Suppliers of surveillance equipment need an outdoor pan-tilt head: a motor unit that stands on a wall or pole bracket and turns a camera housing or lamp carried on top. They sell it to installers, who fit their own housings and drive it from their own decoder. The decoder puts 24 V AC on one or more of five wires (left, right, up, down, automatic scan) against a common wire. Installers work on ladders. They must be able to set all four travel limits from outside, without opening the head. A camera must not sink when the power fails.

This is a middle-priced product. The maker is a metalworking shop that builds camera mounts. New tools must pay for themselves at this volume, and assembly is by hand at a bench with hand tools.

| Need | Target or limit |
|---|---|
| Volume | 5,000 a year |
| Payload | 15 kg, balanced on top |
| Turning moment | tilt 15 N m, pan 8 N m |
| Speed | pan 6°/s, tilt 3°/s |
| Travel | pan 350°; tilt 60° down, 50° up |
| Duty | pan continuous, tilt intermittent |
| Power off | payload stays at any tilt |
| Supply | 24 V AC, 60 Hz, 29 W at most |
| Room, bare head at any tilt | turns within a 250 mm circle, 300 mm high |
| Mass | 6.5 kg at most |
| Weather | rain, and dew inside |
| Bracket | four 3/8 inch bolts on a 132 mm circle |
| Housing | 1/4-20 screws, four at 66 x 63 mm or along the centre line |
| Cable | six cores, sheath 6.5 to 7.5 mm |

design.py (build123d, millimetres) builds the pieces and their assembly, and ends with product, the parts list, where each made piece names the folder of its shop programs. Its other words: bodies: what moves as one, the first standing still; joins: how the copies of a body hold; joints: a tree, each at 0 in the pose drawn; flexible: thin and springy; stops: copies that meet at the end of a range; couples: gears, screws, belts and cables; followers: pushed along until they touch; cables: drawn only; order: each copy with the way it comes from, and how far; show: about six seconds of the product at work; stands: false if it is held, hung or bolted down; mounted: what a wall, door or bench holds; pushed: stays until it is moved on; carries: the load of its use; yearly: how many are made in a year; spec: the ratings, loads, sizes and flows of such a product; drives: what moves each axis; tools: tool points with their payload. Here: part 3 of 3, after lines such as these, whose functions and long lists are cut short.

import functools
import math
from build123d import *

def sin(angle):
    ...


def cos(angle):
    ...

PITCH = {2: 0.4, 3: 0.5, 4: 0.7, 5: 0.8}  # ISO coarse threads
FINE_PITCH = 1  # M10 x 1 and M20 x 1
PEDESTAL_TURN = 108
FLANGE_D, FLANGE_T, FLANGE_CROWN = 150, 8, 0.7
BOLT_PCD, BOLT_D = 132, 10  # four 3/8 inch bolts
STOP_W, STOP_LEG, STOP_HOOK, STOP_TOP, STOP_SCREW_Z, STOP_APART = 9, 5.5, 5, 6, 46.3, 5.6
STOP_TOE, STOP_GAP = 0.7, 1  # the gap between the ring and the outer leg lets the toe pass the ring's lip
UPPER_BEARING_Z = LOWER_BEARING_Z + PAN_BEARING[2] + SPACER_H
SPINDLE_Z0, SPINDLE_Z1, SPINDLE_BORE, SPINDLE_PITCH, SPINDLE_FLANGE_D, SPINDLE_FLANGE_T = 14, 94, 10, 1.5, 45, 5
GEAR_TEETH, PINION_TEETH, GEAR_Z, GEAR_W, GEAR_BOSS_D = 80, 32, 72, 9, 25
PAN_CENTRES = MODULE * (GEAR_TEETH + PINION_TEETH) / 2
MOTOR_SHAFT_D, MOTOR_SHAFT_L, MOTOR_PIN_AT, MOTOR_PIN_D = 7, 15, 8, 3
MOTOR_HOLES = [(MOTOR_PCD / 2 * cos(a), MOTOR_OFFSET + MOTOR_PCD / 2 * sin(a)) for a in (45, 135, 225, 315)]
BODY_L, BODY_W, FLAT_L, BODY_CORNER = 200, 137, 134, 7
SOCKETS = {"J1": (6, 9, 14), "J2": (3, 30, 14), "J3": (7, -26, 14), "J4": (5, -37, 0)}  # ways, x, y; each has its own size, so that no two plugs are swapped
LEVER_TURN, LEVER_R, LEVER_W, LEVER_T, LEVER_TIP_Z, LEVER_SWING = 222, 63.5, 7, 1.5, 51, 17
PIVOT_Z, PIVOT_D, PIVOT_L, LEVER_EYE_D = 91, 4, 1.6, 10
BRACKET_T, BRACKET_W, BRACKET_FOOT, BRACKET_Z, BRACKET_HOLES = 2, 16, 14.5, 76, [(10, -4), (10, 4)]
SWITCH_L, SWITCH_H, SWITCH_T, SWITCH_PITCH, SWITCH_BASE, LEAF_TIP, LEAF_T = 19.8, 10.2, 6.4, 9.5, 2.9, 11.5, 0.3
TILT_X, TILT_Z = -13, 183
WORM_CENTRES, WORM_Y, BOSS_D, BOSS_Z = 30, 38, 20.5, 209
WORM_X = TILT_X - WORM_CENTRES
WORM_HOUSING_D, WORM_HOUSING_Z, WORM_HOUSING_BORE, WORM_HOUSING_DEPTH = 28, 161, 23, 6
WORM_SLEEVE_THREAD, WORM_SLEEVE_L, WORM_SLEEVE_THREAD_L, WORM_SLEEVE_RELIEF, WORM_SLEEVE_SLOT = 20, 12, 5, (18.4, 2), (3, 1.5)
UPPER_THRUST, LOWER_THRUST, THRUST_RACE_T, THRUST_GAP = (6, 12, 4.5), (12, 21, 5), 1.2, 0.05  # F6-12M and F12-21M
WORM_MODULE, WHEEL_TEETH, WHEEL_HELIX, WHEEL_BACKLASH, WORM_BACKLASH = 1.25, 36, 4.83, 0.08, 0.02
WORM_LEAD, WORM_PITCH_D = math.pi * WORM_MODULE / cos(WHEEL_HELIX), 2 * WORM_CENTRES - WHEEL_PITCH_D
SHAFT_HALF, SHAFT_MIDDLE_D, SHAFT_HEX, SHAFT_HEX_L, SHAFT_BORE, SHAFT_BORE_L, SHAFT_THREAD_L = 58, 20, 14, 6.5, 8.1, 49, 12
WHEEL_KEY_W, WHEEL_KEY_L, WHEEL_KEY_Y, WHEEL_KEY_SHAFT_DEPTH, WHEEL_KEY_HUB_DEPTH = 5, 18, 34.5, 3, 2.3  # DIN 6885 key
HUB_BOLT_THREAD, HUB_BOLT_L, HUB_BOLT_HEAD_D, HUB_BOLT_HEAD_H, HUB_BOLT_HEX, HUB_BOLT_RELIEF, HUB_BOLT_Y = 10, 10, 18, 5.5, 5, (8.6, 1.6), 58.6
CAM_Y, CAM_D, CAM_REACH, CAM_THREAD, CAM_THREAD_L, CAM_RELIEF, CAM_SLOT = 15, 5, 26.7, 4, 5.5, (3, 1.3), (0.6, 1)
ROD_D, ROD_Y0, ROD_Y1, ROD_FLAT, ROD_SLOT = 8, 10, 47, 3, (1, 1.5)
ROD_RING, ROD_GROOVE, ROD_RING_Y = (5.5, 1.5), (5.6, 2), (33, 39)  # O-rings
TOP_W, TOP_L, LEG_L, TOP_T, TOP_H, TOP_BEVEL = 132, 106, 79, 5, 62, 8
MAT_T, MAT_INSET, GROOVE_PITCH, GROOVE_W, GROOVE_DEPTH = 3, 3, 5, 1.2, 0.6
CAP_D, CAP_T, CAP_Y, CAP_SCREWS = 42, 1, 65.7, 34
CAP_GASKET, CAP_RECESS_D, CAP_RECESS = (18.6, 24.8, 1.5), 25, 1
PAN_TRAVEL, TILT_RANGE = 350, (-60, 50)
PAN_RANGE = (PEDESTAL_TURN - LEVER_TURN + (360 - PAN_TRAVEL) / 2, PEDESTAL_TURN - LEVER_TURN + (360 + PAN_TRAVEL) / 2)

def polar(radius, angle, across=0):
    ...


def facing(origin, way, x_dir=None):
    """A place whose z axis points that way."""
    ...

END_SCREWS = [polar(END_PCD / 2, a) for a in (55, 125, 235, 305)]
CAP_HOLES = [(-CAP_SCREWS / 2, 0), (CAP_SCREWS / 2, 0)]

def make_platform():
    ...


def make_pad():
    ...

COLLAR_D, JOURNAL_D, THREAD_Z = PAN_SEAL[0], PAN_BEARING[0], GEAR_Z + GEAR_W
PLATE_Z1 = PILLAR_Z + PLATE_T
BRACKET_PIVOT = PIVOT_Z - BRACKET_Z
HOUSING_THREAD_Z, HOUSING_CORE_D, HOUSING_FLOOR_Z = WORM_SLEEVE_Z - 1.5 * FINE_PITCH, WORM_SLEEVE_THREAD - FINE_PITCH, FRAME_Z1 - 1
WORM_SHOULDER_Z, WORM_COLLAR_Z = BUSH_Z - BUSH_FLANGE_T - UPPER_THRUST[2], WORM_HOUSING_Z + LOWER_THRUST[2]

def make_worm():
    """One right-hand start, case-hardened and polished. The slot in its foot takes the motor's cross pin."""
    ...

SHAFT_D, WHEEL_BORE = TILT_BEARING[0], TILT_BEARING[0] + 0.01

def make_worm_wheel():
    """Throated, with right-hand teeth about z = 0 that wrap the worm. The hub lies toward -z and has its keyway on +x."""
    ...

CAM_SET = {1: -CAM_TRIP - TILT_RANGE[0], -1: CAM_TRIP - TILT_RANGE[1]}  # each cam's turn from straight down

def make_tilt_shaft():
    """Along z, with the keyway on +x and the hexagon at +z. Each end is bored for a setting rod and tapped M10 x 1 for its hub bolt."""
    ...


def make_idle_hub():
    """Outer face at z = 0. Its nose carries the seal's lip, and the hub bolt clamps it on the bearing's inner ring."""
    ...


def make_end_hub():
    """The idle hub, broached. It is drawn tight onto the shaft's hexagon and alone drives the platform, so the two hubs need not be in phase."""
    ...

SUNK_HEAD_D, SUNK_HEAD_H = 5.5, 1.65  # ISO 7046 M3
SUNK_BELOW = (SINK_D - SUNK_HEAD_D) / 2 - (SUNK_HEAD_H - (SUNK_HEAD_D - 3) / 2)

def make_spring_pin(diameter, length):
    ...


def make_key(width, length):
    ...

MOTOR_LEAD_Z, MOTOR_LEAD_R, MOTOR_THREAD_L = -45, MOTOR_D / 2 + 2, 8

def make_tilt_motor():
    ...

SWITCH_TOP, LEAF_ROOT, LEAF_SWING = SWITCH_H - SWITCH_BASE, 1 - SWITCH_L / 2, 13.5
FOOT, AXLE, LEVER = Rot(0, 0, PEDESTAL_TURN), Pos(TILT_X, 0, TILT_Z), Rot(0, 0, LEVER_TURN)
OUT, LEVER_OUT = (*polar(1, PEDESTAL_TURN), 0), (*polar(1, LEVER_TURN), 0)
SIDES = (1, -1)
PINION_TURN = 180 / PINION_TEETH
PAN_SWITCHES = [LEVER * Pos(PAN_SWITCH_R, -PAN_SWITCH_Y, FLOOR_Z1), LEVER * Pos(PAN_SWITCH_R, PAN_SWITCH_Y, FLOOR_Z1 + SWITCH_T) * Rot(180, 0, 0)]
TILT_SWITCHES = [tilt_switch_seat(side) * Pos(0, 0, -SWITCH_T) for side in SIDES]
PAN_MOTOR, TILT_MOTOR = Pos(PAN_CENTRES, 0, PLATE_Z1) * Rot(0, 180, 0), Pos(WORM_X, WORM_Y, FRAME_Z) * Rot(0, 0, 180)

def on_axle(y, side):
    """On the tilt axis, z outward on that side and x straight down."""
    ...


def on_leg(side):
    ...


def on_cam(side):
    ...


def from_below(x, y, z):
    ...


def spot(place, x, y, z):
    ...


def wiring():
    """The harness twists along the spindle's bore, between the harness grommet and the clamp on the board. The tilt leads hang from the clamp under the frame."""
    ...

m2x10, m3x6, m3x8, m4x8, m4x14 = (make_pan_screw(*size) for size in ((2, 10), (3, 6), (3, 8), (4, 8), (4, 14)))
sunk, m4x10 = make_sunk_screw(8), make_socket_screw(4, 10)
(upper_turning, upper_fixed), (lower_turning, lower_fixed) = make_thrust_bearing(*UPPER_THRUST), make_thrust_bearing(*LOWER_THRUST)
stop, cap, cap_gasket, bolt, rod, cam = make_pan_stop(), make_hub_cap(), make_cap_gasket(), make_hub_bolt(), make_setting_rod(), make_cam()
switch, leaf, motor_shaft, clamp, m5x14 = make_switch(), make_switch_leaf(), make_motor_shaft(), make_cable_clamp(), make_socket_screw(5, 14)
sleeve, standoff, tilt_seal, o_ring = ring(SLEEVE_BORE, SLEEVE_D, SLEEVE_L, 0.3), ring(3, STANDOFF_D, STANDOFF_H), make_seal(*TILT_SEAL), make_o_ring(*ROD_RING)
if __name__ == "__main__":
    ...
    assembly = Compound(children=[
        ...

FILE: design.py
        from_below(WORM_X, WORM_Y, WORM_COLLAR_Z) * lower_turning,  # Lower thrust shaft washer-1
        from_below(WORM_X, WORM_Y, WORM_COLLAR_Z) * lower_fixed,  # Lower thrust housing washer-1
        TILT_MOTOR * make_tilt_motor(),  # Tilt motor-1
        TILT_MOTOR * motor_shaft,  # Tilt motor shaft-1
        TILT_MOTOR * facing((-LOWER_THRUST[0] / 2, 0, MOTOR_PIN_AT), (1, 0, 0)) * make_spring_pin(MOTOR_PIN_D, LOWER_THRUST[0]),  # Drive pin-1
        Pos(WORM_X, WORM_Y, TILT_Z) * make_worm(),  # Worm-1
        on_axle(WORM_Y, 1) * make_worm_wheel(),  # Worm wheel-1
        on_axle(0, 1) * make_tilt_shaft(),  # Tilt shaft-1
        on_axle(WHEEL_KEY_Y, 1) * Pos(SHAFT_D / 2 - WHEEL_KEY_SHAFT_DEPTH, 0, 0) * make_key(WHEEL_KEY_W, WHEEL_KEY_L),  # Wheel key-1
        *[on_cam(side) * rod for side in SIDES],  # Setting rod
        *[on_axle(y, side) * o_ring for side in SIDES for y in ROD_RING_Y],  # Rod ring
        *[on_cam(side) * facing((ROD_FLAT, 0, CAM_Y), (1, 0, 0), (0, 1, 0)) * cam for side in SIDES],  # Cam
        AXLE * make_platform(),  # Platform-1
        on_leg(1) * make_end_hub(),  # End hub-1
        on_leg(-1) * make_idle_hub(),  # Idle hub-1
        *[on_axle(HUB_BOLT_Y, side) * bolt for side in SIDES],  # Hub bolt
        *[on_leg(side) * Pos(x, y, -SUNK_BELOW) * sunk for side in SIDES for x, y in END_SCREWS],  # Hub screw
        *[on_leg(side) * Pos(0, 0, -CAP_RECESS) * cap_gasket for side in SIDES],  # Cap gasket
        *[on_leg(side) * cap for side in SIDES],  # Hub cap
        *[on_leg(side) * Pos(x, y, CAP_T) * m3x8 for side in SIDES for x, y in CAP_HOLES],  # Cap screw
        AXLE * Pos(0, 0, TOP_H) * make_pad(),  # Pad-1
    ])


def copies(name, *numbers):
    return [f"{name}-{n}" for n in numbers]


def put(names, way=None, travel=20, **more):
    step = {"put": [names] if isinstance(names, str) else names, **more}
    return {**step, "from": list(way), "travel": travel} if way else step

def female(size, start, end, pitch=None):
    return {"male": False, "d": size, "pitch": pitch or PITCH[size], "from": list(start), "to": list(end)}


def male(size, z0, z1, pitch=None):
    return {"male": True, "d": size, "pitch": pitch or PITCH[size], "from": [0, 0, z0], "to": [0, 0, z1]}


def made(folder, material, finish, **more):
    return {"folder": folder, "material": material, "finish": finish, **more}


def stainless(name, **more):
    return {"bought": name, "finish": "stainless steel", **more}


ABOVE, BELOW = (0, 0, 1), (0, 0, -1)
BEIGE, BLACK, ALLOY = "#b9beb0 paint", "black paint", "aluminium A380"
PAN_MOTOR_NAME = "reversible synchronous gear motor 60KTYZ, 24 V AC 60 Hz 10 W, 2.5 rpm, 4 N m"
TILT_MOTOR_NAME = "reversible synchronous gear motor 60KTYZ with mounting ears, 24 V AC 60 Hz 18 W, 18 rpm, 2 N m, detent torque 0.25 N m"
THRUST_NAME, LOWER_THRUST_NAME = "thrust ball bearing F6-12M, 6 x 12 x 4.5", "thrust ball bearing F12-21M, 12 x 21 x 5"
SWITCH_NAME = "subminiature microswitch SS-5GL with leaf, 5 A 125 V AC"
MOTOR_THREADS = [female(4, (x, y, 0), (x, y, -MOTOR_THREAD_L)) for x, y in MOTOR_HOLES]
SUNK_SCREW = stainless("countersunk screw ISO 7046 M3x8, cross recess", material="stainless steel 304", threads=[male(3, -SUNK_HEAD_H, -8)])
CONNECTORS = {"J1": "Harness", "J2": "Lead", "J3": "Tilt", "J4": "Limit"}
WAY = {1: (0, 1, 0), 2: (0, -1, 0)}  # the side of copies 1 and 2 on the tilt axis

product = {
    "name": "Outdoor pan-tilt head",
    "yearly": 5000,
    "pieces": {
        "Pedestal": made("pedestal", ALLOY, BLACK),
        "Terminal box": made("terminal_box", "ASA", "black plastic"),
        "Box gasket": made("box_gasket", "rubber EPDM", "black rubber"),
        "Harness grommet": made("harness_grommet", "rubber EPDM", "black rubber"),
        "Cable grommet": made("cable_grommet", "rubber EPDM", "black rubber"),
        "Pan stop": made("pan_stop", "alloy steel 42CrMo4", "nickel"),
        "Spindle": made("spindle", "stainless steel 303", "stainless steel", threads=[male(JOURNAL_D, THREAD_Z + 2.5, SPINDLE_Z1, SPINDLE_PITCH)]),
        "Inner spacer": made("inner_spacer", "mild steel S235", "blackened steel"),
        "Outer spacer": made("outer_spacer", "mild steel S235", "blackened steel"),
        "Pan gear": made("pan_gear", "steel C45", "blackened steel"),
        "Pan pinion": made("pan_pinion", "alloy steel 42CrMo4", "blackened steel"),
        "Lower body": made("lower_body", ALLOY, BLACK),
        "Motor plate": made("motor_plate", "mild steel S235", "zinc steel"),
        "Pan lever": made("pan_lever", "stainless spring steel 301", "stainless steel"),
        "Lever bracket": made("lever_bracket", "steel DC01", "zinc steel", threads=[female(3, (0, 0, BRACKET_PIVOT), (BRACKET_T, 0, BRACKET_PIVOT))]),
        "Relay board": made("relay_board", "FR4", "green plastic"),
        "Gasket": made("gasket", "foam", "black rubber"),  # closed-cell EPDM
        "Cover": made("cover", ALLOY, BEIGE),
        "Tilt frame": made("tilt_frame", ALLOY, "aluminium", threads=[female(WORM_SLEEVE_THREAD, *((WORM_X, WORM_Y, z) for z in (WORM_HOUSING_Z - WORM_HOUSING_DEPTH, HOUSING_THREAD_Z)), FINE_PITCH)]),
        "Worm": made("worm", "case-hardening steel 16MnCr5", "blackened steel"),
        "Worm sleeve": made("worm_sleeve", "phosphor bronze", "bronze", threads=[male(WORM_SLEEVE_THREAD, 0, WORM_SLEEVE_THREAD_L, FINE_PITCH)]),
        "Worm wheel": made("worm_wheel", "phosphor bronze", "bronze"),
        "Tilt shaft": made("tilt_shaft", "stainless steel 303", "stainless steel",
                           threads=[female(HUB_BOLT_THREAD, (0, 0, side * SHAFT_HALF), (0, 0, side * (SHAFT_HALF - SHAFT_THREAD_L)), FINE_PITCH) for side in SIDES]),
        "End hub": made("end_hub", "stainless steel 303", "stainless steel"),
        "Idle hub": made("idle_hub", "stainless steel 303", "stainless steel"),
        "Hub bolt": made("hub_bolt", "steel C45", "zinc steel", threads=[male(HUB_BOLT_THREAD, -HUB_BOLT_RELIEF[1], -HUB_BOLT_L, FINE_PITCH)]),
        "Setting rod": made("setting_rod", "brass C360", "brass", threads=[female(CAM_THREAD, (ROD_FLAT, 0, CAM_Y), (-ROD_D / 2, 0, CAM_Y))]),
        "Cam": made("cam", "brass C360", "brass", threads=[male(CAM_THREAD, -CAM_RELIEF[1], -CAM_THREAD_L)]),
        "Platform": made("platform", ALLOY, BEIGE),
        "Pad": made("pad", "rubber EPDM", "black rubber"),
        "Cap gasket": made("cap_gasket", "foam", "black rubber"),  # closed-cell EPDM
        "Hub cap": made("hub_cap", "aluminium 5052-H32", BLACK),
        "Pan motor": {"bought": PAN_MOTOR_NAME, "finish": BLACK, "material": "steel DC01", "grams": 560, "threads": MOTOR_THREADS},
        "Pan motor shaft": {"bought": PAN_MOTOR_NAME, "finish": "steel", "material": "steel C45", "grams": 10},
        "Tilt motor": {"bought": TILT_MOTOR_NAME, "finish": BLACK, "material": "steel DC01", "grams": 580},
        "Tilt motor shaft": {"bought": TILT_MOTOR_NAME, "finish": "steel", "material": "steel C45", "grams": 10},
        "Limit switch": {"bought": SWITCH_NAME, "finish": "black plastic", "material": "PBT-GF30", "grams": 1.6},
        "Switch leaf": {"bought": SWITCH_NAME, "finish": "stainless steel", "material": "stainless spring steel 301", "grams": 0.2},
        "Terminal block": {"bought": "feed-through terminal block, 6 ways, 3.5 mm pitch, 8 A", "finish": "green plastic", "material": "PA6", "grams": 5},
        **{f"{name} {half}": {"bought": f"JST XH connector pair, {SOCKETS[socket][0]} ways, 3 A", "finish": "white plastic", "material": "PA6", "grams": SOCKETS[socket][0] / 10}
           for socket, name in CONNECTORS.items() for half in ("socket", "plug")},
        "Cable clamp": {"bought": "push-in standoff cable clamp for a 4.5 mm bundle, 4 mm hole in a 1.6 mm panel", "finish": "white plastic", "material": "PA6", "grams": 0.4},
        "Pan bearing inner ring": {"bought": "BEARING 6004"},
        "Pan bearing outer ring": {"bought": "BEARING 6004"},
        "Tilt bearing inner ring": {"bought": "BEARING 6803"},
        "Tilt bearing outer ring": {"bought": "BEARING 6803"},
        "Thrust bearing shaft washer": {"bought": THRUST_NAME, "finish": "steel", "material": "bearing steel 100Cr6", "grams": 1.5},
        "Thrust bearing housing washer": {"bought": THRUST_NAME, "finish": "steel", "material": "bearing steel 100Cr6", "grams": 0.7},
        "Lower thrust shaft washer": {"bought": LOWER_THRUST_NAME, "finish": "steel", "material": "bearing steel 100Cr6", "grams": 4.2},
        "Lower thrust housing washer": {"bought": LOWER_THRUST_NAME, "finish": "steel", "material": "bearing steel 100Cr6", "grams": 2.1},
        "Worm bush": {"bought": "sintered bronze flanged bush ISO 2795 6 x 10 x 6", "finish": "bronze", "material": "sintered bronze", "grams": 2.5},
        "Pan seal": {"bought": "rotary shaft lip seal 25 x 42 x 6, NBR", "finish": "black rubber", "material": "rubber NBR", "grams": 8},
        "Tilt seal": {"bought": "rotary shaft lip seal 20 x 26 x 4, NBR", "finish": "black rubber", "material": "rubber NBR", "grams": 2},
        **{name: {"bought": "open cable bush for a 10 mm hole", "finish": "black plastic", "material": "PA6", "grams": 0.4} for name in ("Top grommet", "Entry grommet")},
        "Rod ring": {"bought": "ORING 5.5x1.5"},
        "Circlip": {"bought": "circlip DIN 472 42 x 1.75", "finish": "blackened steel", "material": "spring steel", "grams": 5.4, "flexible": True},
        "Key": {"bought": "parallel key DIN 6885 A 6 x 6 x 10", "finish": "steel", "material": "steel C45", "grams": 2.5},
        "Spindle washer": {"bought": "support washer DIN 988 SS 20 x 28 x 2", "finish": "steel", "material": "spring steel", "grams": 4.7},
        "Spindle nut": {"bought": "ISO4035 M20x1.5"},
        "Dowel sleeve": {"bought": "hollow dowel 6 x 4.2 x 7", "finish": "steel", "material": "steel C45", "grams": 0.6},
        "Pinion pin": {"bought": "ISO2338 3x16"},
        "Drive pin": {"bought": "slotted spring pin ISO 8752 3 x 12", "finish": "blackened steel", "material": "spring steel", "grams": 0.4},
        "Wheel key": {"bought": "parallel key DIN 6885 A 5 x 5 x 18", "finish": "steel", "material": "steel C45", "grams": 3.3},
        "Standoff": {"bought": "STANDOFF M3x12"},  # self-clinching; its flush head is left out
        "Pivot screw": stainless("shoulder screw DIN 923 M3 x 1.6", material="stainless steel 304", threads=[male(3, 0, -4.5)]),
        "Cover screw": SUNK_SCREW,
        "Hub screw": SUNK_SCREW,
        **{name: stainless("ISO7045 M3x8") for name in ("Block screw", "Box screw", "Cap screw", "Bracket screw")},
        "Board screw": stainless("ISO7045 M3x6"),
        "Pivot nut": stainless("ISO4035 M3"),
        **{name: stainless("ISO4762 M4x10") for name in ("Short screw", "Motor screw")},
        "Long screw": stainless("ISO7045 M4x14"),  # its wide head bears outside the hole of the hollow dowel
        "Spindle screw": stainless("ISO4762 M5x14"),
        "Stop screw": stainless("ISO7045 M4x8"),
        "Switch screw": stainless("ISO7045 M2x10"),
    },
    # The pan stops slide on the ring and the cams turn with their rods while they are set; once set, they count as parts of base and platform
    "bodies": {
        "base": ["Pedestal-1"],
        "head": ["Lower body-1", "Cover-1", "Gasket-1", "Outer spacer-1", "Circlip-1", "Pan seal-1", "Lever bracket-1", "Pivot screw-1", "Pivot nut-1", "Motor plate-1", "Pan motor-1", "Tilt motor-1",
                 "Relay board-1", "Worm bush-1", "Thrust bearing housing washer-1", "Tilt frame-1", "Worm sleeve-1", "Lower thrust housing washer-1",
                 *(f"{name} {half}-1" for name in CONNECTORS.values() for half in ("socket", "plug")),
                 *(c for name in ("Pan bearing outer ring", "Tilt bearing outer ring", "Tilt seal", "Bracket screw", "Cable clamp") for c in copies(name, 1, 2)),
                 *(c for name in ("Limit switch", "Dowel sleeve", "Short screw", "Long screw", "Standoff", "Board screw", "Cover screw") for c in copies(name, 1, 2, 3, 4)),
                 *copies("Motor screw", *range(1, 7)), *copies("Switch screw", *range(1, 9))],
        "platform": ["Platform-1", "Pad-1", "Tilt shaft-1", "Worm wheel-1", "Wheel key-1", "End hub-1", "Idle hub-1", *copies("Hub screw", *range(1, 9)),
                     *(c for name in ("Cap screw", "Rod ring") for c in copies(name, 1, 2, 3, 4)),
                     *(c for name in ("Tilt bearing inner ring", "Setting rod", "Cam", "Hub bolt", "Cap gasket", "Hub cap") for c in copies(name, 1, 2))],
        "pinion": ["Pan pinion-1", "Pan motor shaft-1", "Pinion pin-1"],
        "worm": ["Worm-1", "Tilt motor shaft-1", "Drive pin-1", "Thrust bearing shaft washer-1", "Lower thrust shaft washer-1"],
        "lever": ["Pan lever-1"],
        **{f"leaf {n}": [f"Switch leaf-{n}"] for n in (1, 2, 3, 4)},
    },
    # Screws, nuts and cams go in with thread locker, except the stop screws; gears and worm are greased
    "joins": [
        *([a, b, "press"] for a, b in [
            ("Top grommet-1", "Spindle-1"), ("Entry grommet-1", "Spindle-1"), ("Harness grommet-1", "Pedestal-1"), ("Pan seal-1", "Lower body-1"), ("Worm bush-1", "Cover-1"),
            ("Pinion pin-1", "Pan pinion-1"), ("Drive pin-1", "Tilt motor shaft-1"), ("End hub-1", "Tilt shaft-1"),
            *((f"{name}-{n}", other) for n in (1, 2) for name, other in [
                ("Pan bearing outer ring", "Lower body-1"), ("Tilt bearing outer ring", "Cover-1"), ("Tilt seal", "Cover-1"), ("Dowel sleeve", "Lower body-1")]),
            *((c, "Cover-1") for c in copies("Dowel sleeve", 3, 4)),
            *((c, "Motor plate-1") for c in copies("Standoff", 1, 2, 3, 4))]),
        *([f"{name} socket-1", "Relay board-1", "solder"] for name in CONNECTORS.values()),
        ["Cable clamp-1", "Relay board-1", "snap"], ["Cable clamp-2", "Tilt frame-1", "snap"],
        ["Pad-1", "Platform-1", "glue"],
        ["Worm sleeve-1", "Tilt frame-1", "glue"],  # anaerobic locking compound on thread and guide, which sets after the sleeve is adjusted
    ],
    "joints": [
        {"name": "pan", "type": "hinge", "on": "base", "moves": "head", "at": [0, 0, UPPER_BEARING_Z], "axis": [0, 0, 1], "range": list(PAN_RANGE)},
        {"name": "tilt", "type": "hinge", "on": "head", "moves": "platform", "at": [TILT_X, 0, TILT_Z], "axis": [0, 1, 0], "range": list(TILT_RANGE)},
        {"name": "pinion", "type": "hinge", "on": "head", "moves": "pinion", "at": [PAN_CENTRES, 0, PLATE_Z1], "axis": [0, 0, 1]},
        {"name": "worm", "type": "hinge", "on": "head", "moves": "worm", "at": [WORM_X, WORM_Y, TILT_Z], "axis": [0, 0, 1]},
        {"name": "limit lever", "type": "hinge", "on": "head", "moves": "lever", "at": [*polar(LEVER_R + PIVOT_L / 2, LEVER_TURN), PIVOT_Z], "axis": list(LEVER_OUT), "range": [-LEVER_SWING, LEVER_SWING]},
        *({"name": f"switch {n}", "type": "hinge", "on": "head", "moves": f"leaf {n}", "at": list(spot(place, LEAF_ROOT + LEAF_T / 2, SWITCH_TOP - 0.5, SWITCH_T / 2)),
           "axis": list(-Plane(place).z_dir), "range": [0, LEAF_SWING]} for n, place in enumerate(PAN_SWITCHES + TILT_SWITCHES, 1)),
    ],
    "stops": [{"joint": "limit lever", "at": side * LEVER_SWING, "between": ["Pan lever-1", "Lower body-1"]} for side in SIDES],
    "couples": [
        {"follows": "pinion", "drive": "pan", "ratio": GEAR_TEETH / PINION_TEETH, "between": ["Pan pinion-1", "Pan gear-1"]},
        {"follows": "worm", "drive": "tilt", "ratio": -WHEEL_TEETH, "between": ["Worm-1", "Worm wheel-1"]},
    ],
    "followers": [{"joint": "limit lever", "between": ["Pan lever-1", "Pan stop-1", "Pan stop-2"], "pushed": True},
                  *({"joint": f"switch {n}", "between": [f"Switch leaf-{n}", other], "toward": -1} for n, other in enumerate(("Pan lever-1", "Pan lever-1", "Cam-1", "Cam-2"), 1))],
    # Pan: 4 N m through 32 : 80 teeth at 95 %. Tilt: 2 N m, less 0.25 in the worm's bearings, through 1 : 36 at 39 % (friction 0.12) for the peak and 29 % (0.19) as rated.
    # The worm's lead angle of 4.83 degrees holds the load without power down to friction 0.08, and with the motor's detent down to 0.04.
    "drives": [
        {"joint": "pan", "by": ["Pan motor-1", "Pan motor shaft-1"], "rated": 8, "peak": 9.5, "speed": 6},
        {"joint": "tilt", "by": ["Tilt motor-1", "Tilt motor shaft-1"], "rated": 18, "peak": 24, "speed": 3},
    ],
    "tools": [{"on": "Pad-1", "at": [TILT_X, 0, TILT_Z + TOP_H + MAT_T], "payload_kg": 15}],
    "carries": [{"on": ["Pad-1"], "newtons": 150}],
    "mounted": ["Pedestal-1"],
    "stands": False,
    # One rail: 24 V AC 60 Hz, 1.2 A, from the decoder, which holds the fuse; cutting it is the only stop. Six 0.33 mm2 cores run from the terminal block
    # up the spindle to J1: red auto, black common, white down, green up, yellow right, blue left. The board has no driver: the cores switch the windings.
    # Pan motor, 0.46 A: J2, with capacitor C1; left passes limit switch 1, right passes limit switch 2 (both J4); relay K1 reverses it in auto scan.
    # Tilt motor, 0.75 A: J3, with capacitor C2; down passes limit switch 3, up passes limit switch 4 (both J3). There is no brake and no encoder.
    "cables": wiring(),
    # The harness comes wired to its terminal block. Its free ends go through window and spindle before the spindle is screwed down, and their contacts
    # click into the plug afterwards. The cover is built up lying on its back, with the wheel held until the shaft has passed. The plugs, which stand
    # here with their sockets, are pushed in just before the cover is lowered
    "order": [
        put("Pedestal-1"),
        put("Harness grommet-1", OUT), put("Terminal block-1", OUT), put(copies("Block screw", 1, 2), OUT),
        {"group": "spindle", "steps": [put("Spindle-1"), put("Entry grommet-1", BELOW)]},
        put("@spindle", ABOVE, 55),
        put(copies("Spindle screw", 1, 2, 3, 4), ABOVE, 90),
        *(put(f"Pan stop-{n}", path=[[*polar(-0.95 * STOP_GAP, PEDESTAL_TURN + side * STOP_APART), 0], [0, 0, 20]]) for n, side in enumerate(SIDES, 1)),
        *(put(f"Stop screw-{n}", (*polar(1, PEDESTAL_TURN + side * STOP_APART), 0)) for n, side in enumerate(SIDES, 1)),
        {"group": "lower body", "steps": [
            put("Lower body-1"),
            put(["Pan bearing outer ring-2", "Pan bearing inner ring-2"], BELOW, 45),
            put(["Outer spacer-1", "Inner spacer-1"], BELOW, 35),
            put(["Pan bearing outer ring-1", "Pan bearing inner ring-1"], BELOW, 25),
            put("Circlip-1", BELOW), put("Pan seal-1", BELOW)]},
        put("@lower body", ABOVE, 70),
        put("Key-1", path=[[*polar(4, PEDESTAL_TURN), 0], [0, 0, 50]]),
        put("Pan gear-1", ABOVE, 50), put("Spindle washer-1", ABOVE, 35), put("Spindle nut-1", ABOVE, 35), put("Top grommet-1", ABOVE, 30),
        *(put([f"Limit switch-{n}", f"Switch leaf-{n}"], ABOVE, 45) for n in (1, 2)),
        put(copies("Switch screw", 1, 2, 3, 4), ABOVE, 50),
        {"group": "lever", "steps": [put("Lever bracket-1"), put("Pan lever-1", [-v for v in LEVER_OUT]), put("Pivot screw-1", [-v for v in LEVER_OUT]), put("Pivot nut-1", LEVER_OUT)]},
        put("@lever", ABOVE, 65),
        put(copies("Bracket screw", 1, 2), ABOVE, 45),
        put(copies("Dowel sleeve", 1, 2), ABOVE, 30),
        {"group": "pan drive", "steps": [
            put("Motor plate-1"), put(copies("Standoff", 1, 2, 3, 4), BELOW),
            put(["Pan motor-1", "Pan motor shaft-1"], ABOVE), put(copies("Motor screw", 1, 2, 3, 4), BELOW),
            put("Pan pinion-1", BELOW), put("Pinion pin-1", (*polar(1, PINION_TURN), 0), 40)]},
        put("@pan drive", ABOVE, 45),
        put(copies("Short screw", 1, 2) + copies("Long screw", 1, 2), ABOVE, 40),
        {"group": "board", "steps": [put("Relay board-1"), *(put([f"{name} socket-1", f"{name} plug-1"], ABOVE) for name in CONNECTORS.values()), put("Cable clamp-1", ABOVE)]},
        put("@board", ABOVE, 60),
        put(copies("Board screw", 1, 2, 3, 4), ABOVE, 40),
        {"group": "cover", "steps": [
            put("Cover-1"), put("Worm bush-1", BELOW, 105), put(copies("Dowel sleeve", 3, 4), BELOW, 50),
            put(["Tilt bearing outer ring-1", "Tilt bearing inner ring-1"], WAY[1]),
            put("Worm wheel-1", BELOW, 110),
            {"group": "tilt shaft", "steps": [put("Tilt shaft-1"), put("Wheel key-1", BELOW)]},
            put("@tilt shaft", WAY[2], 135),
            put(["Tilt bearing outer ring-2", "Tilt bearing inner ring-2"], WAY[2]),
            *(step for n, side in enumerate(SIDES, 1) for step in (
                put(f"Tilt seal-{n}", WAY[n]),
                {"group": f"rod {n}", "steps": [put(f"Setting rod-{n}"), put(copies("Rod ring", 2 * n - 1, 2 * n), WAY[n])]},
                put(f"@rod {n}", WAY[n], 60), put(f"Cam-{n}", (-sin(CAM_SET[side]), 0, -cos(CAM_SET[side])), 90))),
            put("Platform-1", ABOVE, 60),
            put("End hub-1", WAY[1]), put("Idle hub-1", WAY[2]),
            *(step for n in (1, 2) for step in (put(f"Hub bolt-{n}", WAY[n]), put(copies("Hub screw", *range(4 * n - 3, 4 * n + 1)), WAY[n]))),
            {"group": "worm", "steps": [put("Worm-1"), put(["Thrust bearing shaft washer-1", "Thrust bearing housing washer-1"], ABOVE)]},
            put("@worm", BELOW, 105, lead=WORM_LEAD, at=[WORM_X, WORM_Y, TILT_Z]),
            put(["Lower thrust shaft washer-1", "Lower thrust housing washer-1"], BELOW, 70),
            {"group": "tilt frame", "steps": [
                put("Tilt frame-1"), put("Worm sleeve-1", ABOVE), put("Cable clamp-2", BELOW),
                *(step for n in (1, 2) for step in (put([f"Limit switch-{n + 2}", f"Switch leaf-{n + 2}"], WAY[n]), put(copies("Switch screw", 2 * n + 3, 2 * n + 4), WAY[n])))]},
            put("@tilt frame", BELOW, 80),
            put(copies("Short screw", 3, 4) + copies("Long screw", 3, 4), BELOW, 60),
            {"group": "tilt motor", "steps": [put(["Tilt motor-1", "Tilt motor shaft-1"]), put("Drive pin-1", (1, 0, 0))]},
            put("@tilt motor", BELOW, 60), put(copies("Motor screw", 5, 6), BELOW, 70)]},
        put("Gasket-1", ABOVE, 55),
        put("@cover", ABOVE, 75),
        put(copies("Cover screw", 1, 2), WAY[2]), put(copies("Cover screw", 3, 4), WAY[1]),
        *(step for n in (1, 2) for step in (put(f"Cap gasket-{n}", WAY[n]), put(f"Hub cap-{n}", WAY[n]), put(copies("Cap screw", 2 * n - 1, 2 * n), WAY[n]))),
        put("Pad-1", ABOVE),
        put("Box gasket-1", OUT),
        {"group": "terminal box", "steps": [put("Terminal box-1"), put("Cable grommet-1", [-v for v in OUT])]},
        put("@terminal box", OUT), put(copies("Box screw", 1, 2), OUT),
    ],
    "show": [
        {"move": {"pan": PAN_RANGE[0], "tilt": 25}, "seconds": 1.2},
        {"move": {"tilt": TILT_RANGE[1]}, "seconds": 0.6},
        {"move": {"pan": PAN_RANGE[1], "tilt": -20}, "seconds": 2.5, "steady": True},
        {"move": {"tilt": TILT_RANGE[0]}, "seconds": 0.7},
        {"move": {"pan": 0, "tilt": 0}, "seconds": 1.5},
    ],
    "spec": {
        "grams": 5700, "size": [BODY_L, FLANGE_D, TILT_Z + TOP_H + MAT_T], "volts": 24, "watts": 29,
        "mates": [["Pedestal-1", f"PCD {BOLT_PCD}"]],
        "loads": [{"joint": "tilt", "newton_metres": 15}, {"joint": "pan", "newton_metres": 8}],
    },
}
